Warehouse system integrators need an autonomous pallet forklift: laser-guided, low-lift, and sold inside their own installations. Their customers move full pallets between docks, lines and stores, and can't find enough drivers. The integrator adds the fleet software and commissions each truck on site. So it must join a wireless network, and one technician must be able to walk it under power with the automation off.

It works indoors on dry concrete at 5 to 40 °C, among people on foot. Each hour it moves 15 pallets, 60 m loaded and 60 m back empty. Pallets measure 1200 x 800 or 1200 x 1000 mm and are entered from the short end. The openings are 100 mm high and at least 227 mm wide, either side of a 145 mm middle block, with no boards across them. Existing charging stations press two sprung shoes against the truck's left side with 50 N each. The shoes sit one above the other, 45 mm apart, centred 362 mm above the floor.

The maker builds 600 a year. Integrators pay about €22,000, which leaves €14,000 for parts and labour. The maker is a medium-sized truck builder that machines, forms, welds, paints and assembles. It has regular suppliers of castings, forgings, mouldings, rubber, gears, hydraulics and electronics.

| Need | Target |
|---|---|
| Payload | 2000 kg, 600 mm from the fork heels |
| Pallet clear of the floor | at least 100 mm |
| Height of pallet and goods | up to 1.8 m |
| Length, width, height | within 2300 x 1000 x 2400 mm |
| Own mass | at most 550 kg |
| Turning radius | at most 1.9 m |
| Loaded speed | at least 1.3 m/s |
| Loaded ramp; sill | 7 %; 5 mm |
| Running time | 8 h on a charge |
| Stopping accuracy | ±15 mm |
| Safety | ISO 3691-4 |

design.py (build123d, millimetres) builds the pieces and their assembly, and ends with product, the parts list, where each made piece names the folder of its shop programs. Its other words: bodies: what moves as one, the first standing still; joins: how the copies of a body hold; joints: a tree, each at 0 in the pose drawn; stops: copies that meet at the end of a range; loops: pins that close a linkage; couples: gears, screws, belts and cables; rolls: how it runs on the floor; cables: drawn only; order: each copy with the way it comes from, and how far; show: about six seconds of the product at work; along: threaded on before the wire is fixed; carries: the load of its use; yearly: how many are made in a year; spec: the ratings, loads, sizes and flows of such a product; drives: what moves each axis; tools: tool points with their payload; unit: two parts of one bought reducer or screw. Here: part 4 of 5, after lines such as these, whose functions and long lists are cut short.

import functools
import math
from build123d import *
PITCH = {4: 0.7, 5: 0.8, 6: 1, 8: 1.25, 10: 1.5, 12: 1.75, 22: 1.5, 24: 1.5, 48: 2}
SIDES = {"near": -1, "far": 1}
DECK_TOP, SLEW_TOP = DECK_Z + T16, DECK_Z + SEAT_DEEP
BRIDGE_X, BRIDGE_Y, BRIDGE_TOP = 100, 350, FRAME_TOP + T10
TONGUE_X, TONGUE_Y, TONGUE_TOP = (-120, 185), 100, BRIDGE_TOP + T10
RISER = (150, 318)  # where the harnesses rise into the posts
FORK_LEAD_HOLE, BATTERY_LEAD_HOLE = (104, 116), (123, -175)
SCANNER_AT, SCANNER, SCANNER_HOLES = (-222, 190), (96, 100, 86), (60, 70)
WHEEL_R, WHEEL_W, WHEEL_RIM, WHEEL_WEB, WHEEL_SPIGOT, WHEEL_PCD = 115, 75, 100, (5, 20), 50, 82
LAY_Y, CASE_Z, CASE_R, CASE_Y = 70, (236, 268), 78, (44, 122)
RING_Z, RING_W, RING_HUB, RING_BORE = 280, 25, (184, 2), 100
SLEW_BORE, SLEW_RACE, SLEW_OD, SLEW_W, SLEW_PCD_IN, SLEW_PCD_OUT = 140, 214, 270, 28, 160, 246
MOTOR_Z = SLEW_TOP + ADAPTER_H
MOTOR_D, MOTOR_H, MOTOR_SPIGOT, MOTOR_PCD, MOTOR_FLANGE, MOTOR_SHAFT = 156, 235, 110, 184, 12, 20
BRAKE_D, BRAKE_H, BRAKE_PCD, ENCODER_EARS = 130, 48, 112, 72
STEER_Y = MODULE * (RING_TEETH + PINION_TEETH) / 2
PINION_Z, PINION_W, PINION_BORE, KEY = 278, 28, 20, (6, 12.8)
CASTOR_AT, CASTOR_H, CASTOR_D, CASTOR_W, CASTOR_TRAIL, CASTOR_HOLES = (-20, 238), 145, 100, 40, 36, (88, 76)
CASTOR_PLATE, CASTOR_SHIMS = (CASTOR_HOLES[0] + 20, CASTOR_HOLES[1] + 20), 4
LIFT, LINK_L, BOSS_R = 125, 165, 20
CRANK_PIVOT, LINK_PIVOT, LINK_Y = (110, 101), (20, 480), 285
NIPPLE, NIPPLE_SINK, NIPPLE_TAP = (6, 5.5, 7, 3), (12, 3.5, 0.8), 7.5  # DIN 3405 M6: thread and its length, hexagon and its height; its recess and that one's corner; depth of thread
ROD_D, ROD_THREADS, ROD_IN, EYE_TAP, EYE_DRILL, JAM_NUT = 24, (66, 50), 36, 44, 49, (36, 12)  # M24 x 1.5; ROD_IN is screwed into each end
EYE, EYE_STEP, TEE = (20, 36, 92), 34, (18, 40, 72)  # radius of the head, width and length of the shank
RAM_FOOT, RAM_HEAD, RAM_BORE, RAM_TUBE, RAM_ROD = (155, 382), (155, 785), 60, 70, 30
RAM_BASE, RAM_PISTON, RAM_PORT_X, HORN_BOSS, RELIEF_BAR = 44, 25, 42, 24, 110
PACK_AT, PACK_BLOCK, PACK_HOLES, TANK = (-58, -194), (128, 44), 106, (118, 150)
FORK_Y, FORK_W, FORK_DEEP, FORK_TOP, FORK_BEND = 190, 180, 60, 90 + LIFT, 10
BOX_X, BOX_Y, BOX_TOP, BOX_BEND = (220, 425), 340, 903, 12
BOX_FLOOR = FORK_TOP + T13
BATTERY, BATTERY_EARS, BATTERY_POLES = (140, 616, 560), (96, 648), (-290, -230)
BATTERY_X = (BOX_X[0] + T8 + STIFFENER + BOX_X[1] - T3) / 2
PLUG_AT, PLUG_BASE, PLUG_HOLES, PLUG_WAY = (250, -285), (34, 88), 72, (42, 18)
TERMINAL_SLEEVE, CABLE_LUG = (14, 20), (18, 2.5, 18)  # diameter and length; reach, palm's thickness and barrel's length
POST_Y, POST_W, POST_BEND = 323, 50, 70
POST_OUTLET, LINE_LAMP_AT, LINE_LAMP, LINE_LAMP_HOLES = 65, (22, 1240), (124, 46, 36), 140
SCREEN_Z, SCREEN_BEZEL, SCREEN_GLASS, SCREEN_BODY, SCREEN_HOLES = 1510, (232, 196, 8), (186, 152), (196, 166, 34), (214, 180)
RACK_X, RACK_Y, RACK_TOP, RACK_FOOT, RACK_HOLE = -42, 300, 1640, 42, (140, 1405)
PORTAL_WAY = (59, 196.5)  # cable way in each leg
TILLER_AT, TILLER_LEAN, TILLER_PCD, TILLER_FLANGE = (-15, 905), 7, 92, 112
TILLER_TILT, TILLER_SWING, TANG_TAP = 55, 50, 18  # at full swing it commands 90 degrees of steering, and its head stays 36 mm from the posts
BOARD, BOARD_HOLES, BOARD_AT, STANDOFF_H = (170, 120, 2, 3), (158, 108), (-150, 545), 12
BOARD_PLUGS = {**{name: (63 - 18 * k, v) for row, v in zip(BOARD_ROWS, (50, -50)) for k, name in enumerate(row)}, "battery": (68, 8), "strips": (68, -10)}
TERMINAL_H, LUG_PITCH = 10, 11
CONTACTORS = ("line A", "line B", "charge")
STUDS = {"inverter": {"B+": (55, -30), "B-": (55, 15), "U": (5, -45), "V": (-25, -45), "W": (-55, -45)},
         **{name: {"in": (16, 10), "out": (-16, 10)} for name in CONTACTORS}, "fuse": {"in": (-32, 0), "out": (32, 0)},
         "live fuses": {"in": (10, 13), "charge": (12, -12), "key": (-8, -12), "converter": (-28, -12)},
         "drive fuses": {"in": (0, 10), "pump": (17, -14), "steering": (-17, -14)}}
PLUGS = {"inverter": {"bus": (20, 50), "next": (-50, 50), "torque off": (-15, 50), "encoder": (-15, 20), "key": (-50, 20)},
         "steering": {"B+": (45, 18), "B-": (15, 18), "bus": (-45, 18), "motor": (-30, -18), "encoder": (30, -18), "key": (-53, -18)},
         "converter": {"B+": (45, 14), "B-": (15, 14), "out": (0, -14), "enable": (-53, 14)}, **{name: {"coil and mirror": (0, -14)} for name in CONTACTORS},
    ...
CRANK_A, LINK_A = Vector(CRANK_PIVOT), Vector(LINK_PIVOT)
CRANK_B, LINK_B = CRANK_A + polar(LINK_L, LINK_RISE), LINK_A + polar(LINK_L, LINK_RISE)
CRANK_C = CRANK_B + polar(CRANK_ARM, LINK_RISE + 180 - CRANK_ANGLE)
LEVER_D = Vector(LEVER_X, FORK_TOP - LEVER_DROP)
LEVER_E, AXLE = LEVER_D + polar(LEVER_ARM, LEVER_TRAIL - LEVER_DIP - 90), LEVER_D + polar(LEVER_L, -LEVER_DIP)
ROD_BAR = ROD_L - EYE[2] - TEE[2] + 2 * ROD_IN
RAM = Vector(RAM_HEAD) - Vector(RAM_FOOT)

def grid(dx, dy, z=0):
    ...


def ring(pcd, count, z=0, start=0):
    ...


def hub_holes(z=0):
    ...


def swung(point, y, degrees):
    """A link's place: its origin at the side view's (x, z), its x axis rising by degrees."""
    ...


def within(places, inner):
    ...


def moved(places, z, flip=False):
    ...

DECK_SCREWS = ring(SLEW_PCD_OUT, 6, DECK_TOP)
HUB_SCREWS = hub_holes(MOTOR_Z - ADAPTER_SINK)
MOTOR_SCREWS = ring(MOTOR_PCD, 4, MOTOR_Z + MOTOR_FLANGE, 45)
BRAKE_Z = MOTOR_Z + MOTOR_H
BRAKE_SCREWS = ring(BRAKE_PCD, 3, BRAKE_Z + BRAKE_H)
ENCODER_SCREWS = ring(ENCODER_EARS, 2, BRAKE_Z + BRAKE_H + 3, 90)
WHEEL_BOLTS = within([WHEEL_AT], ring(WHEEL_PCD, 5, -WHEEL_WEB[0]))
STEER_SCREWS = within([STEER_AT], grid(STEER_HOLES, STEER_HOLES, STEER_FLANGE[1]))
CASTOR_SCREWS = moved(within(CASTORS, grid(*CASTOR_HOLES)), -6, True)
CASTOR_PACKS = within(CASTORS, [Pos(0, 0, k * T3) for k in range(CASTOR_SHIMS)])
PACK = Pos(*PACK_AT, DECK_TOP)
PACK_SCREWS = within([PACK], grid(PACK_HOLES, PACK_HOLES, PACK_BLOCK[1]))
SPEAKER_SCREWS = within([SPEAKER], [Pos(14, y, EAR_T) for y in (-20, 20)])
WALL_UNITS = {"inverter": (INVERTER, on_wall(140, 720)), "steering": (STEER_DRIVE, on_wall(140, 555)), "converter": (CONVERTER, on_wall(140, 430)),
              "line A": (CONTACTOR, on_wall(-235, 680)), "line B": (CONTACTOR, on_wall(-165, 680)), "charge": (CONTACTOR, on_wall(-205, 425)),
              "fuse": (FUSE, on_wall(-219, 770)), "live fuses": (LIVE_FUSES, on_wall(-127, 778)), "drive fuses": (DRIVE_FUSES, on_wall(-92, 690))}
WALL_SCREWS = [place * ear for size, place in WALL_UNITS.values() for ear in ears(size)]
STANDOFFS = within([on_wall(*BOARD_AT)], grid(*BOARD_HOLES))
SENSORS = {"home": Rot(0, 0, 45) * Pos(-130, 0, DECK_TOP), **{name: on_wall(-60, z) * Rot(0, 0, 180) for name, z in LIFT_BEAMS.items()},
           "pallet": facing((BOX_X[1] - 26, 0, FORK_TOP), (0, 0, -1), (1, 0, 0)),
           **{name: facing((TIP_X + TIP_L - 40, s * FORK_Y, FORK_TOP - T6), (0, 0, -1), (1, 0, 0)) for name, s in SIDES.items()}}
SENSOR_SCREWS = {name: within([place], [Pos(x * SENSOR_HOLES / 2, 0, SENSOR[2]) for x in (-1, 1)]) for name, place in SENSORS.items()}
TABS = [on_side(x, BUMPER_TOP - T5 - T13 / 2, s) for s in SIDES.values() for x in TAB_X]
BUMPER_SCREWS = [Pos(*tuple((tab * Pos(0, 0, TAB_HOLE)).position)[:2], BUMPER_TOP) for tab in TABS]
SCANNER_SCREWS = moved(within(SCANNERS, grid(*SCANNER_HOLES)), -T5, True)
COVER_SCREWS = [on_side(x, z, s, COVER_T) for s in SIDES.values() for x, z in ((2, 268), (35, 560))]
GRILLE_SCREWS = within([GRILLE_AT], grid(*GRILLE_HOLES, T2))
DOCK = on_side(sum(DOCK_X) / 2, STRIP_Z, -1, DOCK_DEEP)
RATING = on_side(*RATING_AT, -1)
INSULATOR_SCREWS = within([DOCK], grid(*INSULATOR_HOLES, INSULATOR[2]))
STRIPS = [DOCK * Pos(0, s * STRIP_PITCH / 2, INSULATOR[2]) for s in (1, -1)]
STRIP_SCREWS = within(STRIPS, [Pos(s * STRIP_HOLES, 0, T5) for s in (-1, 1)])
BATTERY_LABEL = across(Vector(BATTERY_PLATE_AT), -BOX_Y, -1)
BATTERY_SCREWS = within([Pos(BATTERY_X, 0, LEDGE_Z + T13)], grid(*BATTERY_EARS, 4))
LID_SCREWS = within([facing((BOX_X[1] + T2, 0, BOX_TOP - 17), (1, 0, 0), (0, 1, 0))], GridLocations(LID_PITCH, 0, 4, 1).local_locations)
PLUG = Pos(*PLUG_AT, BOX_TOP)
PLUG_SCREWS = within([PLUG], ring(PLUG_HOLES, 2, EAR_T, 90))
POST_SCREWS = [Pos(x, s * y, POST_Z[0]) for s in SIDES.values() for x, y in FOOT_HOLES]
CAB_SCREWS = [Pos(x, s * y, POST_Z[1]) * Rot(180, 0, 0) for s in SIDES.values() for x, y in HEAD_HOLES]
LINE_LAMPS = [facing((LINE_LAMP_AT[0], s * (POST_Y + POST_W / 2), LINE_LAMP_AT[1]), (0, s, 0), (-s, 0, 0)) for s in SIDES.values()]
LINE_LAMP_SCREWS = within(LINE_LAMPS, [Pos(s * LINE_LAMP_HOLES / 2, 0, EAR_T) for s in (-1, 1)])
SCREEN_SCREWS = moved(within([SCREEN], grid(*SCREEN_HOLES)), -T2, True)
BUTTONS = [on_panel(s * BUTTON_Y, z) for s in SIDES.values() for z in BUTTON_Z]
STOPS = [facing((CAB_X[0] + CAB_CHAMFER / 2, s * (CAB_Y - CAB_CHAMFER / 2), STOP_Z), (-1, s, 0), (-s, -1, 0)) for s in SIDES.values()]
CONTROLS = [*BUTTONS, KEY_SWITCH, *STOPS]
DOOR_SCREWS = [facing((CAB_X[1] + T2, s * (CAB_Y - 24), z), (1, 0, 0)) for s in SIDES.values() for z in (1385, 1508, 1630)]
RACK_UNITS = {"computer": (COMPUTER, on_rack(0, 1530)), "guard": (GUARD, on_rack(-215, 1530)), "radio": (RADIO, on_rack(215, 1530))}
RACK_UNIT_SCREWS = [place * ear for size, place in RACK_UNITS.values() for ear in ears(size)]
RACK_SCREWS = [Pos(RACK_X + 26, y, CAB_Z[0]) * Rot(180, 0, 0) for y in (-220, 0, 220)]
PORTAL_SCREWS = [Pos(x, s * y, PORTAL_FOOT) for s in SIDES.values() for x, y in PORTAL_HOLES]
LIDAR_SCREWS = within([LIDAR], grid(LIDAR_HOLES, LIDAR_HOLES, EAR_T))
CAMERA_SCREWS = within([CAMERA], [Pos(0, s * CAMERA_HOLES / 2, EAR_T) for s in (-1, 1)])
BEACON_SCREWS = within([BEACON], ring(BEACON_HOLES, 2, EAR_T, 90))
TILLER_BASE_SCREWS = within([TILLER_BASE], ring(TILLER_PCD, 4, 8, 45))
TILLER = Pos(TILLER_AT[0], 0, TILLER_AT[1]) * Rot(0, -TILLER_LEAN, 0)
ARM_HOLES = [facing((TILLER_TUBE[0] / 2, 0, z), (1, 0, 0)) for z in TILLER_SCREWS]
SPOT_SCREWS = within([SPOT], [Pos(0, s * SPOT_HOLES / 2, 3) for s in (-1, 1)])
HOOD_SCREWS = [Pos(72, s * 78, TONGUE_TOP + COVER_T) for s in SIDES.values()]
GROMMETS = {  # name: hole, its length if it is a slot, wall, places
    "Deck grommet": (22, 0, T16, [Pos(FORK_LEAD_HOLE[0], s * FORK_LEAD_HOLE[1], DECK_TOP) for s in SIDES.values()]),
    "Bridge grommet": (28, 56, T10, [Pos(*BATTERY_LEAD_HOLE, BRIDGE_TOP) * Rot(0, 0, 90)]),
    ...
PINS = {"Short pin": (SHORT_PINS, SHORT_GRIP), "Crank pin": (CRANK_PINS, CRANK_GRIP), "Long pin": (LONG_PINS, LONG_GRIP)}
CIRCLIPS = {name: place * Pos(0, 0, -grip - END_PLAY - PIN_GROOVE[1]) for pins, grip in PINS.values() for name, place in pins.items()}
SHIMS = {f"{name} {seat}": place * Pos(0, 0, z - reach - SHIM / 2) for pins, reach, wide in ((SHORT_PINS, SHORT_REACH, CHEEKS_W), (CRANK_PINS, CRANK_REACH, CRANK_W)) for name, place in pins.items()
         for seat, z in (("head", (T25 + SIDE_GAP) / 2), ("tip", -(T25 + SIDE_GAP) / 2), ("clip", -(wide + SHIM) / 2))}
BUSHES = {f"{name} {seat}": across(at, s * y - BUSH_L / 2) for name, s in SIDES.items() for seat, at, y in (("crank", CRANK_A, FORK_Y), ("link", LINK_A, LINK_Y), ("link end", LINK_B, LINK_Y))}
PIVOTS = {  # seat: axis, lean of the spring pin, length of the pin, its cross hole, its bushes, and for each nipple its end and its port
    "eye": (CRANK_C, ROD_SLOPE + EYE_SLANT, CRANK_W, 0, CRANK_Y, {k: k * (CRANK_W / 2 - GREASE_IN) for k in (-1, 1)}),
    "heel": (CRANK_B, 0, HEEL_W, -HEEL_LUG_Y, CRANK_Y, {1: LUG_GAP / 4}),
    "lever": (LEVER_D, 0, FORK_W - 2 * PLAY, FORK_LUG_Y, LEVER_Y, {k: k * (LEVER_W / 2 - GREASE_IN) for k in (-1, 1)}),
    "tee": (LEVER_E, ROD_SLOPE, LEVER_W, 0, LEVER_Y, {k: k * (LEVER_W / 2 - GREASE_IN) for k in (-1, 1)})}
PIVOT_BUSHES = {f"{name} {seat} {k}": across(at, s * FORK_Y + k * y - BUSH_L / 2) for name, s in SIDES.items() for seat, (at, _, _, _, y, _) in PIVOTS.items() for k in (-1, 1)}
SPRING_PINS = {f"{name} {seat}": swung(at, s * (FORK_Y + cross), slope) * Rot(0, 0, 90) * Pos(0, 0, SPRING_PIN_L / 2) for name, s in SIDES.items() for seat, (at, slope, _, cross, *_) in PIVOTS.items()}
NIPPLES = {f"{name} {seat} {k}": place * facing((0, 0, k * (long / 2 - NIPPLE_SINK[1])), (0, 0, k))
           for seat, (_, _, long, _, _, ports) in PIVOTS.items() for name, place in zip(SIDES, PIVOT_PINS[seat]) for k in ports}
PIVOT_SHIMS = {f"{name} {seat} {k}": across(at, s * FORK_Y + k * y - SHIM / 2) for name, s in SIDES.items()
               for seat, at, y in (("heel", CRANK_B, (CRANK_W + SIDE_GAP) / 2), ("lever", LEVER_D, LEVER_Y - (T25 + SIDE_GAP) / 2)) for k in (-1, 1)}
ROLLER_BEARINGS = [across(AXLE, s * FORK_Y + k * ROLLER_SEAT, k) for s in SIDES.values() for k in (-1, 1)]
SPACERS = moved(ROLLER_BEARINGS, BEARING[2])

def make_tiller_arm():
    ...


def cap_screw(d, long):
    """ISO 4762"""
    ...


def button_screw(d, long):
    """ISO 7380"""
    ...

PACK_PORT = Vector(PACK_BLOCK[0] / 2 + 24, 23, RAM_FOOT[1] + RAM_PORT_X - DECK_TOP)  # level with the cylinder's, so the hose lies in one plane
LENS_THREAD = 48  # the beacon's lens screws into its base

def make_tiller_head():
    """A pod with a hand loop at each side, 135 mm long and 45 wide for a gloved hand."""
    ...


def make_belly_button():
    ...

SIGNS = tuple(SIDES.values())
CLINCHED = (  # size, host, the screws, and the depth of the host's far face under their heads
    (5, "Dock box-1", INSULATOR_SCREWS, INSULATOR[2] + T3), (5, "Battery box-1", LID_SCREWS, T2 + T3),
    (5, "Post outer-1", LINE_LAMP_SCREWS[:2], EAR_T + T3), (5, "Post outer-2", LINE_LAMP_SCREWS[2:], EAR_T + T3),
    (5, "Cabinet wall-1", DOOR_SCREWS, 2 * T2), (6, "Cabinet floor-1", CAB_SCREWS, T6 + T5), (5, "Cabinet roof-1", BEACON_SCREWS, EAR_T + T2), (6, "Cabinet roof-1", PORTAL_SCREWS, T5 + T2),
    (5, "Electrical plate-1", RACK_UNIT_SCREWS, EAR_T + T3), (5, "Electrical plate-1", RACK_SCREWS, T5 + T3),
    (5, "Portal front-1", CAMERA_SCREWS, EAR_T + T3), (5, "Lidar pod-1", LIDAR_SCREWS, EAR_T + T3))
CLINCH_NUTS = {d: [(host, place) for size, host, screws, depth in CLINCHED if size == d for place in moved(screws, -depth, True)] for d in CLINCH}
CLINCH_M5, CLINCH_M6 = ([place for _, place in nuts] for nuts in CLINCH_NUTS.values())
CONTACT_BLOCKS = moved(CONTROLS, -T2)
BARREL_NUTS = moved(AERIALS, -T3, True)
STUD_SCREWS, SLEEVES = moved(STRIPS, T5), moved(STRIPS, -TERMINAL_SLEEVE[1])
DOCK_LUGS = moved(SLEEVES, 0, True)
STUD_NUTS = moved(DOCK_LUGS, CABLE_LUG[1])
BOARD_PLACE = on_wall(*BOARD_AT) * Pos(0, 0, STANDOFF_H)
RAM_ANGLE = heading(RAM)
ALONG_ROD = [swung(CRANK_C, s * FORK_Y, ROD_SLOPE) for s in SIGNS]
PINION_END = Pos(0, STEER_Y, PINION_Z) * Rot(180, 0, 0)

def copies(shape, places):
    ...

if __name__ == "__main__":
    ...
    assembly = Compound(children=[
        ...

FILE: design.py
        *copies(cap_screw(6, 16), TILLER_BASE_SCREWS),  # Tiller screw
        TILLER * make_tiller_arm(),  # Tiller arm-1
        TILLER * make_tiller_head(),  # Tiller head-1
        TILLER * make_belly_button(),  # Belly button-1
        *copies(button_screw(6, 16), within([TILLER], ARM_HOLES)),  # Arm screw
    ])


# ---------------------------------------------------------------- parts list

S235, S355, DC01 = "mild steel S235", "structural steel S355", "steel DC01"
BLACK, RED, ZINC, ALUMINIUM = "#1b1b1e paint", "#c8281e paint", "zinc steel", "aluminium"
MADE = {  # name: count, material, finish
    **{name: (count, S235, BLACK) for name, count in (
        ("Frame shell", 1), ("Castor shelf", 2), ("Bumper tab", 4), ("Bumper band", 1), ("Bumper brow", 1), ("Bumper top", 1), ("Bumper shelf", 1), ("Bumper end", 2),
        ("Battery box", 1), ("Battery ledge", 2), ("Tip plate", 2), ("Tip band", 2), ("Fork conduit", 2), ("Dock box", 1), ("Dock visor", 1), ("Tiller arm", 1),
        ("Post foot", 2), ("Post inner", 2), ("Post outer", 2), ("Post front", 2), ("Post back", 2), ("Post head", 2))},
    **{name: (count, S355, BLACK) for name, count in (
        ("Back wall", 1), ("Deck", 1), ("Bridge", 1), ("Tongue", 1), ("Crank lug", 2), ("Link lug", 2), ("Ram lug", 2), ("Front wall", 1), ("Wall rib", 2), ("Wall rail", 1), ("Box floor", 1),
        ("Ram horn", 2), ("Link horn", 2), ("Heel lug", 4), ("Heel gusset", 4), ("Fork", 2), ("Fork rib", 4), ("Fork lug", 4))},
    **{name: (count, S355, ZINC) for name, count in (
        ("Crank plate", 4), ("Link plate", 4), ("Lever plate", 4), ("Crank sleeve", 2), ("Crank tube", 1))},
    **{name: (2, "alloy steel 42CrMo4", ZINC) for name in ("Rod eye", "Pull rod", "Rod tee")},  # bought quenched and tempered
    **{name: (count, S235, "#3c3c40 paint") for name, count in (
        ("Portal foot", 2), ("Portal front", 1), ("Portal back", 1), ("Portal arch", 1), ("Portal soffit", 1), ("Aerial plate", 1), ("Lidar pod", 1))},
    "Cabinet floor": (1, S235, RED), "Cabinet wall": (1, DC01, RED), "Cabinet roof": (1, DC01, RED), "Cabinet door": (1, DC01, RED),
    "Battery lid": (1, DC01, BLACK), "Grille": (1, DC01, "#3a3f48 paint"), "Electrical plate": (1, "aluminium 5052-H32", ALUMINIUM),
    "Nose cover": (1, "ABS", RED), "Hood": (1, "ABS", "#141418 plastic"),
    "Insulator": (1, "acetal (POM)", "#b8b4ae plastic"), "Charging strip": (2, "copper", "nickel"), "Terminal sleeve": (2, "copper", "nickel"),
    "Rating plate": (1, "aluminium 5052-H32", ALUMINIUM),
    "Ring gear": (1, "alloy steel 42CrMo4", "blackened steel"), "Pinion": (1, "alloy steel 42CrMo4", "blackened steel"),
    "Motor adapter": (1, "aluminium 6061-T6", ALUMINIUM), "IO board": (1, "FR4", "green"),
    **{name: (len(pins), "alloy steel 42CrMo4", "blackened steel") for name, (pins, _) in PINS.items()},
    **{name: (count, "free-cutting steel 11SMnPb30", ZINC) for name, count in (("Spacer", len(SPACERS)), ("Roller sleeve", 2))},
    **{f"{seat.capitalize()} pin": (2, "alloy steel 42CrMo4", "blackened steel") for seat in PIVOTS},
    "Castor shim": (len(CASTOR_PACKS), S235, ZINC), "Battery plate": (1, "aluminium 5052-H32", ALUMINIUM),
}

FASTENERS = {  # name: standard, places; screws in drive unit, castors, bumper, posts and covers go in with thread locker
    "Insulator screw": ("ISO7380 M5x20", INSULATOR_SCREWS), "Strip screw": ("ISO10642 M5x16", STRIP_SCREWS), "Terminal screw": ("ISO10642 M5x35", STUD_SCREWS),
    "Terminal nut": ("ISO10511 M5", STUD_NUTS), "Bumper screw": ("ISO7380 M10x16", BUMPER_SCREWS), "Scanner screw": ("ISO4762 M5x12", SCANNER_SCREWS),
    "Cover screw": ("ISO7380 M6x12", COVER_SCREWS), "Grille screw": ("ISO7380 M4x12", GRILLE_SCREWS), "Grille nut": ("ISO10511 M4", moved(GRILLE_SCREWS, 0, True)),
    "Hood screw": ("ISO7380 M6x12", HOOD_SCREWS), "Spot screw": ("ISO7380 M6x16", SPOT_SCREWS), "Wheel bolt": ("ISO4762 M12x30", WHEEL_BOLTS),
    "Hub screw": ("ISO4762 M8x80", HUB_SCREWS), "Deck screw": ("ISO4762 M10x35", DECK_SCREWS), "Motor screw": ("ISO4762 M8x25", MOTOR_SCREWS),
    "Brake screw": ("ISO4762 M6x60", BRAKE_SCREWS), "Encoder screw": ("ISO4762 M4x10", ENCODER_SCREWS), "Steering screw": ("ISO4762 M8x20", STEER_SCREWS),
    "Pinion screw": ("ISO4762 M8x20", [PINION_END]), "Castor screw": ("ISO4762 M8x30", CASTOR_SCREWS), "Battery screw": ("ISO4762 M8x16", BATTERY_SCREWS),
    "Lid screw": ("ISO7380 M5x8", LID_SCREWS), "Plug screw": ("ISO4762 M5x12", PLUG_SCREWS),
    "Pump screw": ("ISO4762 M8x60", PACK_SCREWS), "Wall screw": ("ISO4762 M5x12", WALL_SCREWS), "Board screw": ("ISO4762 M4x8", STANDOFFS),
    "Sensor screw": ("ISO4762 M4x25", sum(SENSOR_SCREWS.values(), [])), "Speaker screw": ("ISO4762 M5x12", SPEAKER_SCREWS), "Post screw": ("ISO4762 M8x20", POST_SCREWS),
    "Lamp screw": ("ISO7380 M5x10", LINE_LAMP_SCREWS), "Cabinet screw": ("ISO4762 M6x16", CAB_SCREWS), "Door screw": ("ISO7380 M5x8", DOOR_SCREWS),
    "Clinch nut M5": ("CLINCH M5", CLINCH_M5), "Clinch nut M6": ("CLINCH M6", CLINCH_M6), "Screen screw": ("ISO4762 M4x8", SCREEN_SCREWS),
    "Plate screw": ("ISO4762 M5x12", RACK_SCREWS), "Unit screw": ("ISO4762 M5x10", RACK_UNIT_SCREWS), "Portal screw": ("ISO7380 M6x12", PORTAL_SCREWS),
    "Lidar screw": ("ISO4762 M5x10", LIDAR_SCREWS), "Camera screw": ("ISO4762 M5x10", CAMERA_SCREWS), "Tiller screw": ("ISO4762 M6x16", TILLER_BASE_SCREWS),
    "Beacon screw": ("ISO4762 M5x10", BEACON_SCREWS), "Arm screw": ("ISO7380 M6x16", within([TILLER], ARM_HOLES)),
}


def xyz(v):
    return [round(c, 4) for c in v]


def thread(d, places, z0, z1, male=False):
    return [{"male": male, "d": d, "pitch": PITCH[d], "from": xyz((p * Pos(0, 0, z0)).position), "to": xyz((p * Pos(0, 0, z1)).position)} for p in places]


def unit(count, sold_as, material, finish, grams, threads=(), **more):
    return count, {"bought": sold_as, "material": material, "finish": finish, "grams": grams, **({"threads": threads} if threads else {}), **more}


GEARBOX = "helical and spiral bevel wheel gearbox 22:1, vertical input, 400 N m, 600 N m in an emergency stop, oil-filled, taper roller bearings"
MOTOR = "AC traction motor 24 V 2.5 kW, 3350 rpm, 7.1 N m, 120 A"
BRAKE = "spring-applied brake size 10, 23 N m, 24 V 30 W, bore 20"
WHEEL = "drive wheel 230 x 75, polyurethane on cast iron, 1500 kg, grip at least 0.55 on dry concrete"
SLEWING = "four-point slewing bearing 140 x 270 x 28, sealed"
STEERING = "steering servo gearmotor 24 V 200 W, 3000 rpm, planetary gearbox 40:1, absolute safety encoder with two outputs"
CASTOR = "sprung stabiliser castor, 100 x 40 polyurethane, 300 kg, 20 mm of travel from 0.3 to 0.8 kN"
CYLINDER = f"hydraulic cylinder {RAM_BORE}/{RAM_ROD} x {LIFT}, single-acting, bushed eyes for 20 mm pins, hose-burst valve, 180 bar"
PUMP = f"hydraulic power pack 24 V 1.2 kW, 1.5 l tank, with contactor, check and lowering valves, and relief valve sealed at {RELIEF_BAR} bar"
ROLLER = "load roller 85 x 100, polyurethane on steel, seats for 6204, 1150 kg"
SAFETY_SCANNER = "safety laser scanner 24 V 4 W, 275 degrees, 3 m protective field"
TILLER_UNIT = "steer-by-wire tiller base with angle sensor, two-channel position switch, centring spring, sprung hinge and inner stops"
TILLER_HEAD = "tiller head 24 V with travel and lift switches on CAN, and a two-channel belly switch"
BLACK_PLASTIC, GREY_PLASTIC = "black plastic", "grey plastic"
BARREL_THREAD = thread(22, [Pos()], -14, -0.5, True)
BOUGHT = {
    "Gearbox": unit(1, GEARBOX, "cast iron", "dark grey paint", 14500, thread(8, hub_holes(RING_Z), 0, -18)),
    "Input pinion": unit(1, GEARBOX, "steel", "steel", 220),
    "Layshaft": unit(1, GEARBOX, "steel", "steel", 1400),
    "Output shaft": unit(1, GEARBOX, "steel", "steel", 4100, thread(12, ring(WHEEL_PCD, len(WHEEL_BOLTS), -WHEEL_WEB[1]), 0, -20)),
    "Wheel centre": unit(1, WHEEL, "cast iron", "dark grey paint", 6200),
    "Drive tyre": unit(1, WHEEL, "TPU", "#d8862c plastic", 900),
    "Slewing inner": unit(1, SLEWING, "steel", "steel", 4500),
    "Slewing outer": unit(1, SLEWING, "steel", "steel", 4300, thread(10, ring(SLEW_PCD_OUT, len(DECK_SCREWS)), SLEW_W, 0.5)),
    "Traction stator": unit(1, MOTOR, "aluminium", "dark grey paint", 13000, thread(6, ring(BRAKE_PCD, len(BRAKE_SCREWS), MOTOR_H), 0, -14)),
    "Traction rotor": unit(1, MOTOR, "steel", "steel", 6200),
    "Brake": unit(1, BRAKE, "steel", ZINC, 3100, thread(4, ring(ENCODER_EARS, 2, BRAKE_H, 90), 0, -10)),
    "Brake disc": unit(1, BRAKE, "steel", "steel", 400),
    "Encoder": unit(1, "hollow-shaft safety encoder, sine and cosine, 1024 lines, 5 V, two outputs", "aluminium", BLACK_PLASTIC, 150),
    "Steering gearmotor": unit(1, STEERING, "aluminium", "dark grey paint", 4300),
    "Steering shaft": unit(1, STEERING, "steel", "steel", 400, thread(8, [Pos(0, 0, PINION_Z + 1 - DECK_TOP)], 0, 22)),
    "Pinion washer": unit(1, "heavy washer DIN 6340 M8, 8.4 x 23 x 4", "steel", ZINC, 11),
    "Cover washer": unit(len(COVER_SCREWS + HOOD_SCREWS), "large washer ISO 7093 M6, 6.4 x 18 x 1.6", "steel", "blackened steel", 3),
    **{name: unit(len(places), f"push-in cable grommet for a {wide}{f' x {long}' if long else ''} mm hole", "rubber EPDM", "black rubber", round(wide / 5))
       for name, (wide, long, _, places) in GROMMETS.items()},
    "Castor plate": unit(2, CASTOR, "steel", ZINC, 750),
    "Castor fork": unit(2, CASTOR, "steel", ZINC, 900),
    "Castor wheel": unit(2, CASTOR, "TPU", "#d8862c plastic", 850),
    "Cylinder barrel": unit(1, CYLINDER, "steel", BLACK, 3100),
    "Cylinder rod": unit(1, CYLINDER, "steel, hard chromed", "chrome", 2000),
    "Power pack": unit(1, PUMP, "aluminium", ZINC, 10700),
    "Roller core": unit(2, ROLLER, "steel", "steel", 1150),
    "Roller tyre": unit(2, ROLLER, "TPU", "#d8862c plastic", 310),
    "Bearing inner": (len(ROLLER_BEARINGS), {"bought": "BEARING 6204"}),
    "Bearing outer": (len(ROLLER_BEARINGS), {"bought": "BEARING 6204"}),
    "Jam nut": unit(2, "thin hexagon nut ISO 8675 M24 x 1.5", "steel", ZINC, 55, thread(ROD_D, [Pos()], 0, JAM_NUT[1])),
    "Tube plug": unit(2, "ribbed push-in plug for 48.3 x 5 round tube", "LDPE", BLACK_PLASTIC, 7),
    "Bush": unit(len(BUSHES), "wrapped composite bush 20 x 23 x 25", "mild steel strip with sintered bronze and PTFE lining", "tin-plated steel", 19),
    "Pivot bush": unit(len(PIVOT_BUSHES), "wrapped composite bush 25 x 28 x 25, acetal lining with grease pockets, 140 MPa", "mild steel strip with sintered bronze and acetal lining", "tin-plated steel", 21),
    "Shim ring": unit(len(SHIMS), "shim ring 20 x 28 x 2, steel, DIN 988", "steel strip, cold rolled", "steel", 4.735),
    "Pivot shim": unit(len(PIVOT_SHIMS), "shim ring 25 x 35 x 2, steel, DIN 988", "steel strip, cold rolled", "steel", 7.4),
    "Spring pin": unit(len(SPRING_PINS), "slotted spring pin ISO 8752 6 x 36, heavy duty, 26.04 kN", "spring steel", "oiled spring steel", 4.8),
    "Grease nipple": unit(len(NIPPLES), "funnel grease nipple M6, DIN 3405 A", "steel", ZINC, 1.7, thread(NIPPLE[0], [Pos()], -NIPPLE[1], 0, True)),
    "Circlip": unit(len(CIRCLIPS), "shaft circlip DIN 471 20 x 1.2, groove 19 x 1.3", "spring steel", "blackened spring steel", 1.308, flexible=True),
    "Battery": unit(1, "lithium iron phosphate battery 24 V 200 Ah in a steel case, with protection circuit (BMS), thermistor, shunt, CAN and a charge-permit contact", "steel", "dark grey paint", 58000),
    "Battery plug": unit(1, "battery connector pair 175 A, 2 poles and 5 auxiliary contacts, keyed, on a bracket", "PC", "#d8d8d8 plastic", 350),
    "Traction inverter": unit(1, "AC traction inverter 24 V 250 A peak, CAN, with key input, precharge and two-channel safe torque off", "aluminium", BLACK_PLASTIC, 1900),
    "Steering drive": unit(1, "servo drive 24 V 40 A peak, CAN with a switchable 120 ohm terminator, with key input", "aluminium", BLACK_PLASTIC, 500),
    "Converter": unit(1, "isolated DC/DC converter 24 V to 24 V 300 W, with enable input, limited to 12.5 A", "aluminium", ALUMINIUM, 800),
    "Contactor": unit(len(CONTACTORS), "DC contactor 200 A with mirror contact, coil 24 V 8 W with suppressor", "PA6", BLACK_PLASTIC, 450),
    "Main fuse": unit(1, "fuse 175 A in its holder", "PA6", BLACK_PLASTIC, 150),
    "Battery rail fuses": unit(1, "fuse block 32 V, three ways, with fuses 100 A, 20 A and 5 A", "PA6", BLACK_PLASTIC, 190),
    "Drive rail fuses": unit(1, "fuse block 32 V, two ways, with fuses 80 A and 30 A", "PA6", BLACK_PLASTIC, 160),
    "Cable lug": unit(len(DOCK_LUGS), "right-angled tube cable lug 16 mm2, M5", "copper", "tin-plated copper", 12),
    "Standoff": unit(len(STANDOFFS), "hexagon standoff M4 x 12, male and female", "brass", "nickel", 4, thread(4, [Pos()], 0, -6, True) + thread(4, [Pos()], STANDOFF_H, STANDOFF_H - 8)),
    "Sensor": unit(len(SENSORS), "photoelectric proximity sensor 24 V, PNP, with adjustable background suppression", "PBT", "#2a62a8 plastic", 40),
    "Speaker": unit(1, "voice annunciator 24 V 5 W with bracket", "ABS", BLACK_PLASTIC, 280),
    "Scanner": unit(2, SAFETY_SCANNER, "aluminium", "#c9b21e paint", 500, thread(5, grid(*SCANNER_HOLES), 0, 10)),
    "Scanner hood": unit(2, SAFETY_SCANNER, "PC", BLACK_PLASTIC, 170),
    "Safety edge": unit(1, "pressure-sensitive safety edge 30 x 50, two channels, on adhesive rail", "rubber EPDM", "black rubber", 1300),
    "Spot lamp": unit(1, "blue LED spot lamp 24 V 10 W with bracket", "aluminium", BLACK, 380),
    "Spot lens": unit(1, "blue LED spot lamp 24 V 10 W with bracket", "PC", "#3c50ff plastic", 30),
    "Line lamp": unit(2, "blue LED line lamp 24 V 12 W", "aluminium", BLACK, 330),
    "Line lens": unit(2, "blue LED line lamp 24 V 12 W", "PC", "#3c50ff plastic", 40),
    "Touch screen": unit(1, "touch screen display 10 inch, 24 V 8 W", "aluminium", "#5a2426 plastic", 1100, thread(4, grid(*SCREEN_HOLES), 0, 7)),
    "Screen glass": unit(1, "touch screen display 10 inch, 24 V 8 W", "glass", "white plastic", 100),
    "Push button": unit(len(BUTTONS), "metal button head 22 mm with lens, for a contact block", "zinc", "chrome", 30, BARREL_THREAD),
    "Key switch": unit(1, "key switch 22 mm, 3 positions: off, automatic, manual", "zinc", "chrome", 50, BARREL_THREAD),
    "Stop button": unit(2, "emergency stop button 22 mm, 40 mm head, twist release", "PA6", "red plastic", 30, BARREL_THREAD),
    "Stop collar": unit(2, "emergency stop legend plate, 60 mm", "PC", "#f0d8a0 plastic", 3),
    "Contact block": unit(len(CONTROLS), "contact block for 22 mm buttons, 24 V, three contacts and LED, with fixing ring", "PA6", GREY_PLASTIC, 32, thread(22, [Pos()], 0, -16)),
    "Computer": unit(1, "fanless navigation computer 24 V 35 W, Ethernet, and CAN with a switchable 120 ohm terminator", "aluminium", ALUMINIUM, 2200),
    "Safety controller": unit(1, "safety controller 24 V 6 W, PL d, with two-channel inputs, mode selection, speed and angle monitor, contactor feedback and five tested outputs", "PC", "#d8c020 plastic", 500),
    "Radio": unit(1, "Wi-Fi and 5G router with Ethernet switch, 24 V 8 W", "aluminium", "dark grey paint", 450),
    "Beacon": unit(1, "LED beacon 24 V 3 W, flange mount", "PC", BLACK_PLASTIC, 90, thread(LENS_THREAD, [Pos()], 24, 14)),
    "Beacon lens": unit(1, "LED beacon 24 V 3 W, flange mount", "PC", "#ff4a28 plastic", 50, thread(LENS_THREAD, [Pos()], 16, 24, True)),
    "Barrel nut": unit(len(BARREL_NUTS), "panel nut M22 x 1.5", "brass", "nickel", 10, thread(22, [Pos()], 0, 5)),
    "Aerial": unit(2, "Wi-Fi, 5G and satellite aerial, 22 mm mount", "ASA", BLACK_PLASTIC, 130, BARREL_THREAD),
    "Lidar": unit(1, "navigation lidar 360 degrees, 24 V 10 W", "aluminium", "#6c7478 paint", 600),
    "Lidar head": unit(1, "navigation lidar 360 degrees, 24 V 10 W", "PC", "#14222a plastic", 250),
    "Camera": unit(1, "depth camera 24 V 5 W with bracket", "aluminium", BLACK, 480),
    "Tiller base": unit(1, TILLER_UNIT, "aluminium", BLACK, 800),
    "Tiller turret": unit(1, TILLER_UNIT, "aluminium", BLACK, 600),
    "Tiller knuckle": unit(1, TILLER_UNIT, "aluminium", BLACK, 350, thread(6, ARM_HOLES[:2], -2.1, -TANG_TAP)),
    "Tiller head": unit(1, TILLER_HEAD, "PA6-GF30", "#22262c plastic", 1000, thread(6, ARM_HOLES[2:], -2.1, -TANG_TAP)),
    "Belly button": unit(1, TILLER_HEAD, "PA6", "#8c1c24 plastic", 60),
}
PLANNED = {**{name: {"threads": thread(ROD_D, [Rot(0, 90, 0)], long, long - EYE_TAP)} for name, long in (("Rod eye", EYE[2]), ("Rod tee", TEE[2]))},
           "Pull rod": {"threads": thread(ROD_D, [Pos()], 0, ROD_THREADS[0], True) + thread(ROD_D, [Pos()], ROD_BAR, ROD_BAR - ROD_THREADS[1], True)}}
CLINCH_HOSTS = list(dict.fromkeys(row[1] for row in CLINCHED))
COUNT = {**{name: row[0] for name, row in (MADE | BOUGHT).items()}, **{name: len(row[1]) for name, row in FASTENERS.items()}}


def every(*names):
    return [f"{name}-{k + 1}" for name in names for k in range(COUNT[name])]


def at_side(side, *names):
    """The copies that belong to the near side (the first half) or the far side."""
    return [copy for name in names for copy in (every(name)[:COUNT[name] // 2] if side == "near" else every(name)[COUNT[name] // 2:])]


def keyed(name, places, *keys):
    return [f"{name}-{list(places).index(key) + 1}" for key in keys]


def pin(key):
    """A pin and its circlip."""
    return [*(copy for name, (pins, _) in PINS.items() if key in pins for copy in keyed(name, pins, key)), *keyed("Circlip", CIRCLIPS, key)]


def shims(key):
    """The rings on a headed pin: one at each side of the lug, and one under the circlip."""
    return keyed("Shim ring", SHIMS, *(f"{key} {seat}" for seat in ("head", "tip", "clip") if f"{key} {seat}" in SHIMS))


def bush(*keys):
    return keyed("Bush", BUSHES, *keys)


def pivot(side, seat):
    """A greased pivot's pin, its spring pin and its nipples."""
    return [*at_side(side, f"{seat.capitalize()} pin"), *keyed("Spring pin", SPRING_PINS, f"{side} {seat}"), *keyed("Grease nipple", NIPPLES, *(f"{side} {seat} {k}" for k in PIVOTS[seat][-1]))]


def pivot_bushes(side, seats, ends=(-1, 1)):
    return keyed("Pivot bush", PIVOT_BUSHES, *(f"{side} {seat} {k}" for seat in seats for k in ends))


def pivot_shims(side, seat):
    return keyed("Pivot shim", PIVOT_SHIMS, *(f"{side} {seat} {k}" for k in (-1, 1)))


CRANK_PIVOTS, LEVER_PIVOTS = ("heel", "eye"), ("lever", "tee")


def nuts_in(host):
    """The clinch nuts of a piece, with their places."""
    return {f"Clinch nut M{d}-{k + 1}": place for d, nuts in CLINCH_NUTS.items() for k, (owner, place) in enumerate(nuts) if owner == host}


def sensor(key):
    k = list(SENSORS).index(key)
    return [f"Sensor-{k + 1}", *every("Sensor screw")[2 * k:2 * k + 2]]


# ---------------------------------------------------------------- bodies and joints

bodies = {  # headed pins, shims and circlips are free to turn, and are listed with the plates that they pass through
    "frame": ["Frame shell-1"],
    "drive unit": every("Gearbox", "Ring gear", "Slewing inner", "Motor adapter", "Hub screw", "Traction stator", "Motor screw", "Brake", "Brake screw", "Encoder", "Encoder screw"),
    "drive wheel": every("Output shaft", "Wheel centre", "Drive tyre", "Wheel bolt"),
    "layshaft": ["Layshaft-1"],
    "rotor": every("Traction rotor", "Input pinion", "Brake disc"),
    "pinion": every("Pinion", "Steering shaft", "Pinion washer", "Pinion screw"),
    "lift frame": [*every("Front wall", "Wall rib", "Wall rail", "Battery box", "Box floor", "Battery ledge", "Ram horn", "Link horn", "Heel lug", "Heel gusset", "Fork", "Fork rib", "Fork lug", "Fork conduit", "Tip plate", "Tip band",
                          "Battery", "Battery screw", "Battery lid", "Lid screw", "Battery plug", "Plug screw", "Battery plate", "Pivot shim"),
                   *nuts_in("Battery box-1"), *pin("ram head"), *shims("ram head"), *(copy for key in ("pallet", *SIDES) for copy in sensor(key)),
                   *(copy for side in SIDES for copy in (*bush(f"{side} link end"), *pivot(side, "heel"), *pivot(side, "lever")))],
    "cranks": [*every("Crank plate", "Crank sleeve", "Crank tube", "Tube plug"),
               *(copy for side in SIDES for copy in (*pin(f"{side} crank"), *shims(f"{side} crank"), *pivot_bushes(side, CRANK_PIVOTS)))],
    "barrel": ["Cylinder barrel-1"],
    "ram": ["Cylinder rod-1"],
    "turret": ["Tiller turret-1"],
    "tiller": every("Tiller knuckle", "Tiller arm", "Tiller head", "Belly button", "Arm screw"),
}
X, Y, Z = [1, 0, 0], [0, 1, 0], [0, 0, 1]


def hinge(name, on, moves, at, axis=Y, **more):
    return {"name": name, "type": "hinge", "on": on, "moves": moves, "at": xyz(at), "axis": axis, **more}


def spot(point, y=0):
    return xyz((point.X, y, point.Y))


joints = [
    hinge("steering", "frame", "drive unit", (0, 0, SLEW_TOP - SLEW_W / 2), Z, range=[-90, 90]),
    hinge("traction", "drive unit", "drive wheel", (0, 0, WHEEL_R)),
    hinge("layshaft", "drive unit", "layshaft", (0, -LAY_Y, 220), Z),
    hinge("traction rotor", "drive unit", "rotor", (0, 0, MOTOR_Z), Z),
    hinge("steering pinion", "frame", "pinion", (0, STEER_Y, DECK_TOP), Z),
    hinge("cylinder foot", "frame", "barrel", spot(Vector(RAM_FOOT))),
    {"name": "lift", "type": "slide", "on": "barrel", "moves": "ram", "at": spot(Vector(RAM_HEAD)), "axis": spot(RAM.normalized()), "range": [-LIFT, 0]},
    hinge("cranks", "frame", "cranks", spot(CRANK_A, -FORK_Y)),
    hinge("heel", "cranks", "lift frame", spot(CRANK_B, -FORK_Y)),
    hinge("tiller swing", "frame", "turret", (TILLER_AT[0], 0, TONGUE_TOP), Z, range=[-TILLER_SWING, TILLER_SWING], holds_by=["Tiller base-1", "Tiller turret-1"]),
    hinge("tiller tilt", "turret", "tiller", spot(Vector(TILLER_AT)), [0, -1, 0], range=[0, TILLER_TILT], holds_by=["Tiller turret-1", "Tiller knuckle-1"]),
]
loops = [{"between": ["ram", "lift frame"], "at": spot(Vector(RAM_HEAD)), "axis": Y}]
for side, s in SIDES.items():
    bodies |= {
        f"{side} link": [*at_side(side, "Link plate"), *(copy for key in (f"{side} link", f"{side} link end") for copy in pin(key) + shims(key))],
        f"{side} rod": [*at_side(side, "Rod eye", "Pull rod", "Jam nut", "Rod tee"), *pivot(side, "eye"), *pivot(side, "tee")],
        f"{side} lever": [*at_side(side, "Lever plate", "Roller sleeve", "Bearing inner", "Spacer"), *pin(f"{side} axle"), *pivot_bushes(side, LEVER_PIVOTS)],
        f"{side} roller": at_side(side, "Roller core", "Roller tyre", "Bearing outer"),
        f"{side} castor": at_side(side, "Castor fork"),
        f"{side} castor wheel": at_side(side, "Castor wheel"),
    }
    joints += [
        hinge(f"{side} link", "frame", f"{side} link", spot(LINK_A, s * LINK_Y)),
        hinge(f"{side} rod", "cranks", f"{side} rod", spot(CRANK_C, s * FORK_Y)),
        hinge(f"{side} lever", "lift frame", f"{side} lever", spot(LEVER_D, s * FORK_Y)),
        hinge(f"{side} roller", f"{side} lever", f"{side} roller", spot(AXLE, s * FORK_Y)),
        hinge(f"{side} castor", "frame", f"{side} castor", (CASTOR_AT[0], s * CASTOR_AT[1], CASTOR_H - 14), Z),
        hinge(f"{side} castor wheel", f"{side} castor", f"{side} castor wheel", (CASTOR_AT[0] + CASTOR_TRAIL, s * CASTOR_AT[1], CASTOR_D / 2)),
    ]
    loops += [{"between": [f"{side} link", "lift frame"], "at": spot(LINK_B, s * LINK_Y), "axis": Y},
              {"between": [f"{side} rod", f"{side} lever"], "at": spot(LEVER_E, s * FORK_Y), "axis": Y}]


# ---------------------------------------------------------------- joins


def joined(how, copies_, *hosts):
    return [[copy, host, how] for copy in copies_ for host in hosts]


def paired(how, copies_, hosts):
    """Shares the copies out evenly among the hosts, in order."""
    return [[copy, hosts[k * len(hosts) // len(copies_)], how] for k, copy in enumerate(copies_)]


joins = [  # welds are MIG; wrapped bushes, spring pins, tube plugs and clinch nuts are drawn as they sit, without the oversize that they are sold with
    *joined("weld", every("Back wall", "Deck", "Bridge", "Castor shelf", "Bumper tab", "Bumper end", "Dock box"), "Frame shell-1"),
    *joined("weld", every("Deck", "Bridge", "Crank lug", "Ram lug"), "Back wall-1"), *joined("weld", every("Crank lug", "Link lug", "Ram lug"), "Deck-1"),
    ["Tongue-1", "Bridge-1", "weld"], ["Dock visor-1", "Dock box-1", "weld"], ["Rating plate-1", "Frame shell-1", "glue"], ["Battery plate-1", "Battery box-1", "glue"],
    *joined("weld", every("Bumper brow", "Bumper top", "Bumper shelf"), "Bumper band-1"), ["Bumper brow-1", "Bumper top-1", "weld"], ["Safety edge-1", "Bumper band-1", "glue"],
    *joined("weld", every("Battery box", "Box floor", "Wall rib", "Wall rail", "Ram horn", "Link horn", "Heel lug"), "Front wall-1"), *joined("weld", every("Box floor", "Wall rail", "Battery ledge", "Heel gusset", "Fork"), "Battery box-1"),
    *joined("weld", every("Fork", "Heel lug", "Wall rib"), "Box floor-1"), *joined("weld", every("Wall rib"), "Wall rail-1"), *paired("weld", every("Heel lug"), every("Fork rib")),
    *(join for name in ("Heel lug", "Heel gusset", "Fork rib", "Fork lug", "Fork conduit", "Tip plate", "Tip band") for join in paired("weld", every(name), every("Fork"))), *paired("weld", every("Tip band"), every("Tip plate")),
    *joined("weld", every("Crank plate"), "Crank tube-1"), *paired("weld", every("Crank plate"), every("Crank sleeve")),
    *(join for strip in ("Post front", "Post back", "Post foot", "Post head") for plate in ("Post inner", "Post outer") for join in paired("weld", every(strip), every(plate))),
    *joined("weld", every("Cabinet floor", "Cabinet roof"), "Cabinet wall-1"),
    *joined("weld", every("Portal arch", "Portal soffit", "Portal foot"), "Portal front-1", "Portal back-1"), ["Aerial plate-1", "Portal arch-1", "weld"], ["Lidar pod-1", "Aerial plate-1", "weld"],
    *(join for host in CLINCH_HOSTS for join in joined("press", nuts_in(host), host)),
    *(join for name, host in (("Deck", "Deck"), ("Bridge", "Bridge"), ("Plate", "Electrical plate"), ("Aerial", "Portal arch"), ("Skirt", "Frame shell"), ("Dock", "Frame shell"),
                              ("Roof", "Portal foot"), ("Post", "Post foot"), ("Floor", "Post head")) for join in paired("snap", every(f"{name} grommet"), every(host))),
    *paired("press", every("Bearing outer"), every("Roller core")), *joined("press", every("Tube plug"), "Crank tube-1"),
]
for side, s in SIDES.items():
    for seat, host in (("crank", "Crank lug"), ("link", "Link lug"), ("link end", "Link horn")):
        joins += paired("press", bush(f"{side} {seat}"), at_side(side, host))
    for seats, host in ((CRANK_PIVOTS, "Crank plate"), (LEVER_PIVOTS, "Lever plate")):
        joins += [join for seat in seats for join in paired("press", pivot_bushes(side, [seat]), at_side(side, host))]
    for seat, host in (("eye", at_side(side, "Rod eye")[0]), ("heel", at_side(side, "Heel lug")[s < 0]), ("lever", at_side(side, "Fork lug")[s > 0]), ("tee", at_side(side, "Rod tee")[0])):
        shaft, spring_pin, *_ = pivot(side, seat)
        joins += joined("press", [spring_pin], host, shaft)


# ---------------------------------------------------------------- order of assembly
# Each weldment is welded, reamed and coated before its bushes, grommets and bought units go in.

FORE, AFT, NEAR, FAR, ABOVE, BELOW = (-1, 0, 0), (1, 0, 0), (0, -1, 0), (0, 1, 0), (0, 0, 1), (0, 0, -1)


def put(what, way=None, travel=60):
    return [{"put": [what] if isinstance(what, str) else list(what), **({"from": xyz(way), "travel": travel} if way else {})}]


def lowered(what, drop, reach=400):
    """Comes in from the front, under the tongue, and is let down into its place."""
    return [{"put": what, "path": [[0, 0, drop], [-reach, 0, 0]]}]


def axial(copies_, places, travel, sign=1):
    """Each copy comes along its own z; those that come the same way share a step."""
    ways = {}
    for copy, place in zip(copies_, places):
        ways.setdefault(tuple(xyz(Plane(place).z_dir * sign)), []).append(copy)
    return [step for way, same in ways.items() for step in put(same, way, travel)]


def screwed(name, first=0, last=None, travel=None):
    standard, places = FASTENERS[name]
    return axial(every(name)[first:last], places[first:last], travel or 10 + int(standard.partition("x")[2] or 10))


def lined(name, then=None):
    """Grommets come along their axes; then(side) gives the further moves of those that lie deep inside."""
    _, _, wall, places = GROMMETS[name]
    if not then:
        return axial(every(name), places, round(wall) + 7)
    return [{"put": [copy], "path": [xyz(Plane(place).z_dir * (round(wall) + 4)), *then(s)]} for copy, place, s in zip(every(name), places, SIGNS)]


def pinned(key):
    """The side shims are chosen to fill the gaps that the weldments leave."""
    (place, grip), (shaft, clip), rings = next((pins[key], grip) for pins, grip in PINS.values() if key in pins), pin(key), shims(key)
    beside, under = put(rings[:2], FORE, 60) if rings else [], axial(rings[2:], [place], 10, -1)
    return beside + axial([shaft], [place], round(grip) + 12) + under + axial([clip], [place], 8, -1)


def pivoted(side, seat):
    """The pin goes in from outside, the spring pin locks it, and the nipples are screwed in."""
    (shaft, spring_pin, *nipples), (_, _, long, _, _, ports) = pivot(side, seat), PIVOTS[seat]
    return (put(shaft, (0, SIDES[side], 0), round(long) + 10) + axial([spring_pin], [SPRING_PINS[f"{side} {seat}"]], 50, -1 if seat == "heel" else 1)
            + axial(nipples, [NIPPLES[f"{side} {seat} {k}"] for k in ports], 12))


def sensor_on(key):
    k = list(SENSORS).index(key)
    return axial(sensor(key)[:1], [SENSORS[key]], 50) + screwed("Sensor screw", 2 * k, 2 * k + 2)


def group(name, *steps):
    return [{"group": name, "steps": sum(steps, [])}]


order = [
    *(step for host in CLINCH_HOSTS for step in group(host.lower(), put(host), axial(nuts_in(host), nuts_in(host).values(), 10))),  # pressed in before welding and coating
    # The core is welded first, round the finished deck: the cylinder's lugs are reamed while tools reach them from both sides
    *group("core", put("Deck-1"), put("Back wall-1", AFT), put(every("Crank lug"), BELOW, 320), put(every("Link lug", "Ram lug"), ABOVE, 500)),
    *put("Frame shell-1"), *put(every("Castor shelf"), AFT, 350), *put("@core", AFT, 400), *put("Bridge-1", ABOVE), *put("Tongue-1", ABOVE),
    *axial(every("Bumper tab"), TABS, 30), *put("Bumper end-1", NEAR), *put("Bumper end-2", FAR), *axial(["@dock box-1"], [DOCK], 30), *axial(["Dock visor-1"], [DOCK], 90),
    *lined("Deck grommet"), *lined("Bridge grommet"), *lined("Skirt grommet"), *lined("Dock grommet", lambda s: [[0, 0, 250], [0, 30, 0], [-400, 0, 0]]),
]
for side, s in SIDES.items():
    inward, outward = (0, -s, 0), (0, s, 0)
    order += put(bush(f"{side} crank"), inward, 30) + put(bush(f"{side} link"), inward, 30)
    order += group(f"{side} fork", put(at_side(side, "Fork")), put(at_side(side, "Fork lug"), BELOW, 80), put(at_side(side, "Fork rib"), BELOW, 80),
                   put(at_side(side, "Fork conduit"), BELOW, 60), put(at_side(side, "Tip plate"), AFT), put(at_side(side, "Tip band"), BELOW))
    along = Plane(ALONG_ROD[s > 0]).x_dir
    order += group(f"{side} rod", put(at_side(side, "Pull rod")), put(at_side(side, "Rod tee"), along, 45), put(at_side(side, "Jam nut"), -along, 55), put(at_side(side, "Rod eye"), -along, 45), pivoted(side, "tee"))
    outers, inners, spacers = (at_side(side, name) for name in ("Bearing outer", "Bearing inner", "Spacer"))
    order += group(f"{side} roller", put(at_side(side, "Roller core", "Roller tyre")), put([outers[0], inners[0]], NEAR, 30), put(at_side(side, "Roller sleeve"), FAR, 80), put([outers[1], inners[1]], FAR, 30),
                   put(spacers[0], NEAR, 20), put(spacers[1], FAR, 20))
    cranks, levers = at_side(side, "Crank plate"), at_side(side, "Lever plate")
    order += group(f"{side} crank", put(at_side(side, "Crank sleeve")), put(cranks[0], NEAR), put(cranks[1], FAR))
    for k, plate in zip((-1, 1), levers):
        order += group(plate.lower(), put(plate), put(pivot_bushes(side, LEVER_PIVOTS, [k]), (0, k, 0), 30))
    order += group(f"{side} lever", put(f"@{side} rod"), put("@" + levers[0].lower(), NEAR), put("@" + levers[1].lower(), FAR), put(f"@{side} roller", BELOW, 100), pinned(f"{side} axle"))
    order += group(f"{side} post", put(at_side(side, "Post inner")), put(at_side(side, "Post front", "Post back"), outward), put("@" + at_side(side, "Post outer")[0].lower(), outward),
                   put(at_side(side, "Post foot"), BELOW), put(at_side(side, "Post head"), ABOVE))

order += group("cranks", put("Crank tube-1"), put("@near crank", NEAR, 70), put("@far crank", FAR, 70), put("Tube plug-1", NEAR, 20), put("Tube plug-2", FAR, 20),
               *(put(pivot_bushes(side, CRANK_PIVOTS, [k]), (0, k, 0), 30) for side in SIDES for k in (-1, 1)))
order += group("linkage", put("@cranks"), *(put(f"@{side} lever", ABOVE) + pivoted(side, "eye") for side in SIDES))

order += group(
    "lift frame", put("Box floor-1"), put("Front wall-1", FORE), put(every("Wall rib"), AFT), put("Wall rail-1", ABOVE), put("@battery box-1", AFT, 220),
    [{"put": [ledge], "path": [[0, -s * 20, 0], [0, 0, 160]]} for ledge, s in zip(every("Battery ledge"), SIGNS)], put(every("Ram horn", "Link horn"), FORE),
    put("@near fork", BELOW, 100), put("@far fork", BELOW, 100), put(every("Heel lug"), BELOW, 80), put(every("Heel gusset"), AFT),
    *(put(bush(f"{side} link end"), (0, s, 0), 30) for side, s in SIDES.items()), put("@linkage", BELOW, 150),
    *([{"put": pivot_shims(side, "lever"), "path": [[-50, 0, 0], [0, 0, -80]]}] + pivoted(side, "lever") + put(pivot_shims(side, "heel"), BELOW) + pivoted(side, "heel") + sensor_on(side) for side in SIDES),
    sensor_on("pallet"))
order += group(
    "drive unit", put(every("Gearbox", "Input pinion", "Layshaft", "Output shaft")), put(every("Wheel centre", "Drive tyre"), FAR, 140), screwed("Wheel bolt", travel=60), put("Ring gear-1", ABOVE),
    put(every("Slewing inner", "Slewing outer"), ABOVE), put("Motor adapter-1", ABOVE), screwed("Hub screw", travel=110))
order += group(
    "bumper", put("Bumper band-1"), put("Bumper shelf-1", BELOW, 80), put("Bumper brow-1", FORE), put("Bumper top-1", ABOVE), put("Safety edge-1", BELOW),
    put(every("Scanner", "Scanner hood"), AFT, 450), screwed("Scanner screw"))
order += group(
    "contacts", put("Insulator-1"), axial(every("Charging strip"), STRIPS, 20), screwed("Strip screw"), screwed("Terminal screw"),
    axial(every("Terminal sleeve"), DOCK_LUGS, 35), axial(every("Cable lug"), DOCK_LUGS, 15), screwed("Terminal nut"))
order += group(
    "electrical plate", put("@electrical plate-1"), lined("Plate grommet"), put(every("Computer", "Safety controller", "Radio"), AFT), screwed("Unit screw"))
order += group(
    "portal", put("Portal back-1"), put(every("Portal arch", "Portal soffit"), FORE), put("@portal front-1", FORE), put(every("Portal foot"), BELOW), put("Aerial plate-1", ABOVE), put("@lidar pod-1", ABOVE),
    lined("Aerial grommet"), put(every("Aerial"), ABOVE), put(every("Barrel nut"), BELOW, 15), put(every("Lidar", "Lidar head"), ABOVE), screwed("Lidar screw"), put("Camera-1", FORE), screwed("Camera screw"))
order += group(
    "control box", put("@cabinet wall-1"), put("@cabinet floor-1", BELOW), put("@cabinet roof-1", ABOVE),
    put(every("Touch screen", "Screen glass"), FORE), screwed("Screen screw"), axial(every("Stop collar"), STOPS, 10), axial(every("Push button", "Key switch", "Stop button"), CONTROLS, 30),
    axial(every("Contact block"), CONTROLS, 20, -1), put(every("Beacon", "Beacon lens"), ABOVE), screwed("Beacon screw"),
    [{"put": ["@electrical plate"], "path": [[0, 0, 8], [200, 0, 0]]}], screwed("Plate screw"))
order += group("nose", put("Nose cover-1"), put("Grille-1", FORE), screwed("Grille screw"), screwed("Grille nut"))
order += group("tiller", put("Tiller arm-1"), axial(["Tiller head-1", "Belly button-1"], [TILLER] * 2, 70), screwed("Arm screw", 2))
order += [
    *put("@lift frame", AFT, 300), *pinned("near crank"), *pinned("far crank"), *put(every("Link plate"), FORE, 400),
    *(step for key in ("near link", "near link end", "far link", "far link end") for step in pinned(key)),
    *put("@drive unit", BELOW, 350), *lowered(every("Deck screw"), 80), *lowered(every("Cylinder barrel", "Cylinder rod"), 6), *pinned("ram foot"), *pinned("ram head"), *sensor_on("up"), *sensor_on("down"),
    *put(every("Traction inverter", "Steering drive", "Converter", "Contactor", "Main fuse", "Battery rail fuses", "Drive rail fuses"), FORE, 100), *screwed("Wall screw"),
    *put(every("Standoff"), FORE, 20), *put("IO board-1", FORE, 100), *screwed("Board screw"),
    *put(every("Steering gearmotor", "Steering shaft"), ABOVE, 100), *screwed("Steering screw"), *put("Pinion-1", BELOW, 40), *put("Pinion washer-1", BELOW, 20), *screwed("Pinion screw"),
    *lowered(every("Traction stator", "Traction rotor"), 120), *lowered(every("Motor screw"), 350),
    *put(every("Brake", "Brake disc"), ABOVE, 80), *screwed("Brake screw"), *put("Encoder-1", ABOVE, 40), *screwed("Encoder screw"),
    *(step for k in reversed(range(CASTOR_SHIMS)) for step in put(every("Castor shim")[k::CASTOR_SHIMS], BELOW, 150)),
    *put(every("Castor plate", "Castor fork", "Castor wheel"), BELOW, 150), *screwed("Castor screw"),
    *lowered(["Power pack-1"], 170), *screwed("Pump screw"), *sensor_on("home"), *put("Speaker-1", FORE, 100), *screwed("Speaker screw"),
    *put("@bumper", FORE, 520), *screwed("Bumper screw"), *axial(["@contacts"], [DOCK], 40), *screwed("Insulator screw"),
    *put("Battery-1", ABOVE, 700), *screwed("Battery screw"), *put("Battery plug-1", ABOVE), *screwed("Plug screw"), *put("Battery lid-1", ABOVE, 130), *screwed("Lid screw"),
    *put(every("Tiller base", "Tiller turret", "Tiller knuckle"), ABOVE, 80), *screwed("Tiller screw"), *axial(["@tiller"], [TILLER], 80), *screwed("Arm screw", 0, 2),
    *put(["@near post", "@far post"], ABOVE), *screwed("Post screw"), *lined("Post grommet", lambda s: [[0, -s * 15, 0], [-400, 0, 0]]),
    *axial(every("Line lamp", "Line lens"), LINE_LAMPS * 2, 30), *screwed("Lamp screw"),
    *put("@control box", ABOVE), *screwed("Cabinet screw"), *lined("Floor grommet", lambda s: [[0, 0, 10], [0, -s * 30, 0], [200, 0, 0]]),
    *put("@portal", ABOVE), *screwed("Portal screw"), *lined("Roof grommet"), *put("Cabinet door-1", AFT), *screwed("Door screw"),
    *put("Hood-1", FORE, 320), *put(every("Cover washer")[4:], ABOVE, 10), *screwed("Hood screw"), *put(every("Spot lamp", "Spot lens"), ABOVE), *screwed("Spot screw"),
    *put("@nose", FORE, 320), *axial(every("Cover washer"), COVER_SCREWS, 10), *screwed("Cover screw"), *axial(["Rating plate-1", "Battery plate-1"], [RATING, BATTERY_LABEL], 20),
]


# ---------------------------------------------------------------- cables


def lead(d, *way, finish="black rubber", radius=None):
    """Straight runs with rounded corners. A body's name carries the points after it; between two bodies the cable hangs free."""
    runs = [] if isinstance(way[0], str) else [("frame", [])]
    for item in way:
        runs.append((item, [])) if isinstance(item, str) else runs[-1][1].append(Vector(item))
    through = []
    for body, points in runs:
        ways = [(b - a).normalized() for a, b in zip(points, points[1:])]
        through.append([body, xyz(points[0]), xyz(ways[0])])
        for corner, before, after in zip(points[1:], ways, ways[1:]):
            cut = (radius or BEND * d) * math.tan(math.radians(before.get_angle(after) / 2))
            through += [[body, xyz(corner - before * cut), xyz(before)], [body, xyz(corner + after * cut), xyz(after)]]
        through.append([body, xyz(points[-1]), xyz(ways[-1])])
    return {"d": d, "finish": finish, "through": through}


def at(place, x=0, y=0, z=0):
    return (place * Pos(x, y, z)).position


def terminal(name, which):
    """The top of a unit's stud or socket."""
    size, place = (WALL_UNITS | RACK_UNITS)[name]
    return at(place, *(STUDS.get(name, {}) | PLUGS.get(name, {}))[which], size[2] + TERMINAL_H)


def level(point, x):
    return Vector(x, point.Y, point.Z)


def stud(name, which, lug=0):
    """Lugs lie one over another on a stud."""
    return level(terminal(name, which), LUGS[lug])


def out_of(name, which, x):
    """From a socket straight out to the plane x."""
    top = at(BOARD_PLACE, *BOARD_PLUGS[which], BOARD[2]) if name == "board" else terminal(name, which)
    return top, level(top, x)


def into(name, which, x):
    return out_of(name, which, x)[::-1]


def in_the_post(s, lane):
    """From the bridge through a post into the control box."""
    low, high = RISER[0] - 4 + lane, POST_OUTLET + lane
    return (low, s * POST_Y, 1020), (high, s * POST_Y, 1140), (high, s * POST_Y, 1410)


def up_the_post(s, lane, name, which, z=1445):
    """Through a post, and across the control box at the height z to a socket."""
    return *in_the_post(s, lane), (POST_OUTLET + lane, terminal(name, which).Y + s * 14, z), *into(name, which, POST_OUTLET + lane)


def to_the_post(s, lane, z):
    """From the drive compartment into a lane of the harness that rises beside the frame's side."""
    return (RISER[0] - 4 + lane, s * (POST_Y - 25), z), (RISER[0] - 4 + lane, s * POST_Y, z + 40)


def down_the_leg(s, lane, z, name, which):
    """Through a leg of the portal and the roof, and across to a socket."""
    x, end = PORTAL_WAY[0] + lane, terminal(name, which)
    return (x, s * PORTAL_WAY[1], 1815), (x, s * PORTAL_WAY[1], z), (x, end.Y, z - 40), *into(name, which, x)


def through_the_plate(s, z, x, name, which):
    """From behind the front panel through a hole of the electrical plate to a socket."""
    return (BEHIND, s * RACK_HOLE[0], z), (x, s * RACK_HOLE[0], z), *into(name, which, x)


def from_the_fork(y, z, lane, which):
    """Out under the front wall, free over the cranks' tube to the drive frame, and up through the deck to the board."""
    x = FORK_LEAD_HOLE[0]
    return (BOX_X[0] + 4, y, 198), (BOX_X[0] - 8, y, 210), "frame", (x + 22, y, 172), (x, y, 172), (x, y, z), *into("board", which, lane)


BEND, LUGS, BEHIND = 4, (116.5, 105.5, 94.5), -68  # bend radius in diameters; planes of the power cables and behind the front panel
PLUS = {"finish": "red rubber"}
PLUG_TOP, PUMP_STUD, MOTOR_STUD = PLUG.position.Z + 84, at(PACK, 104, 0, PACK_BLOCK[1] + 120), Vector(-MOTOR_D / 2 - 12, 0, BRAKE_Z - 10)
STRIP_ENDS = [at(lug, 0, -CABLE_LUG[0], sum(CABLE_LUG[1:])) for lug in DOCK_LUGS]
RAM_PORT, PUMP_PORT = at(swung(Vector(RAM_FOOT), 0, RAM_ANGLE), RAM_PORT_X, -RAM_TUBE / 2 - 12), at(PACK, *PACK_PORT)
BLOCK_BACKS = [at(block, z=-50) for block in CONTACT_BLOCKS]


def battery_leads(d, pole, y, slot_y, *on, **colour):
    """From a pole or socket up through the rail to the plug, and from the plug in a free loop to the drive frame."""
    top = BOX_FLOOR + BATTERY[2] + TERMINAL_H + d / 2
    return [lead(d, "lift frame", (BATTERY_X, pole, top), (PLUG_AT[0], y, top), (PLUG_AT[0], y, PLUG.position.Z), **colour),
            lead(d, "lift frame", (PLUG_AT[0], y, PLUG_TOP), (PLUG_AT[0], y, PLUG_TOP + 4), "frame", (BATTERY_LEAD_HOLE[0] - 2, slot_y, BRIDGE_TOP + 50), *on, **colour)]
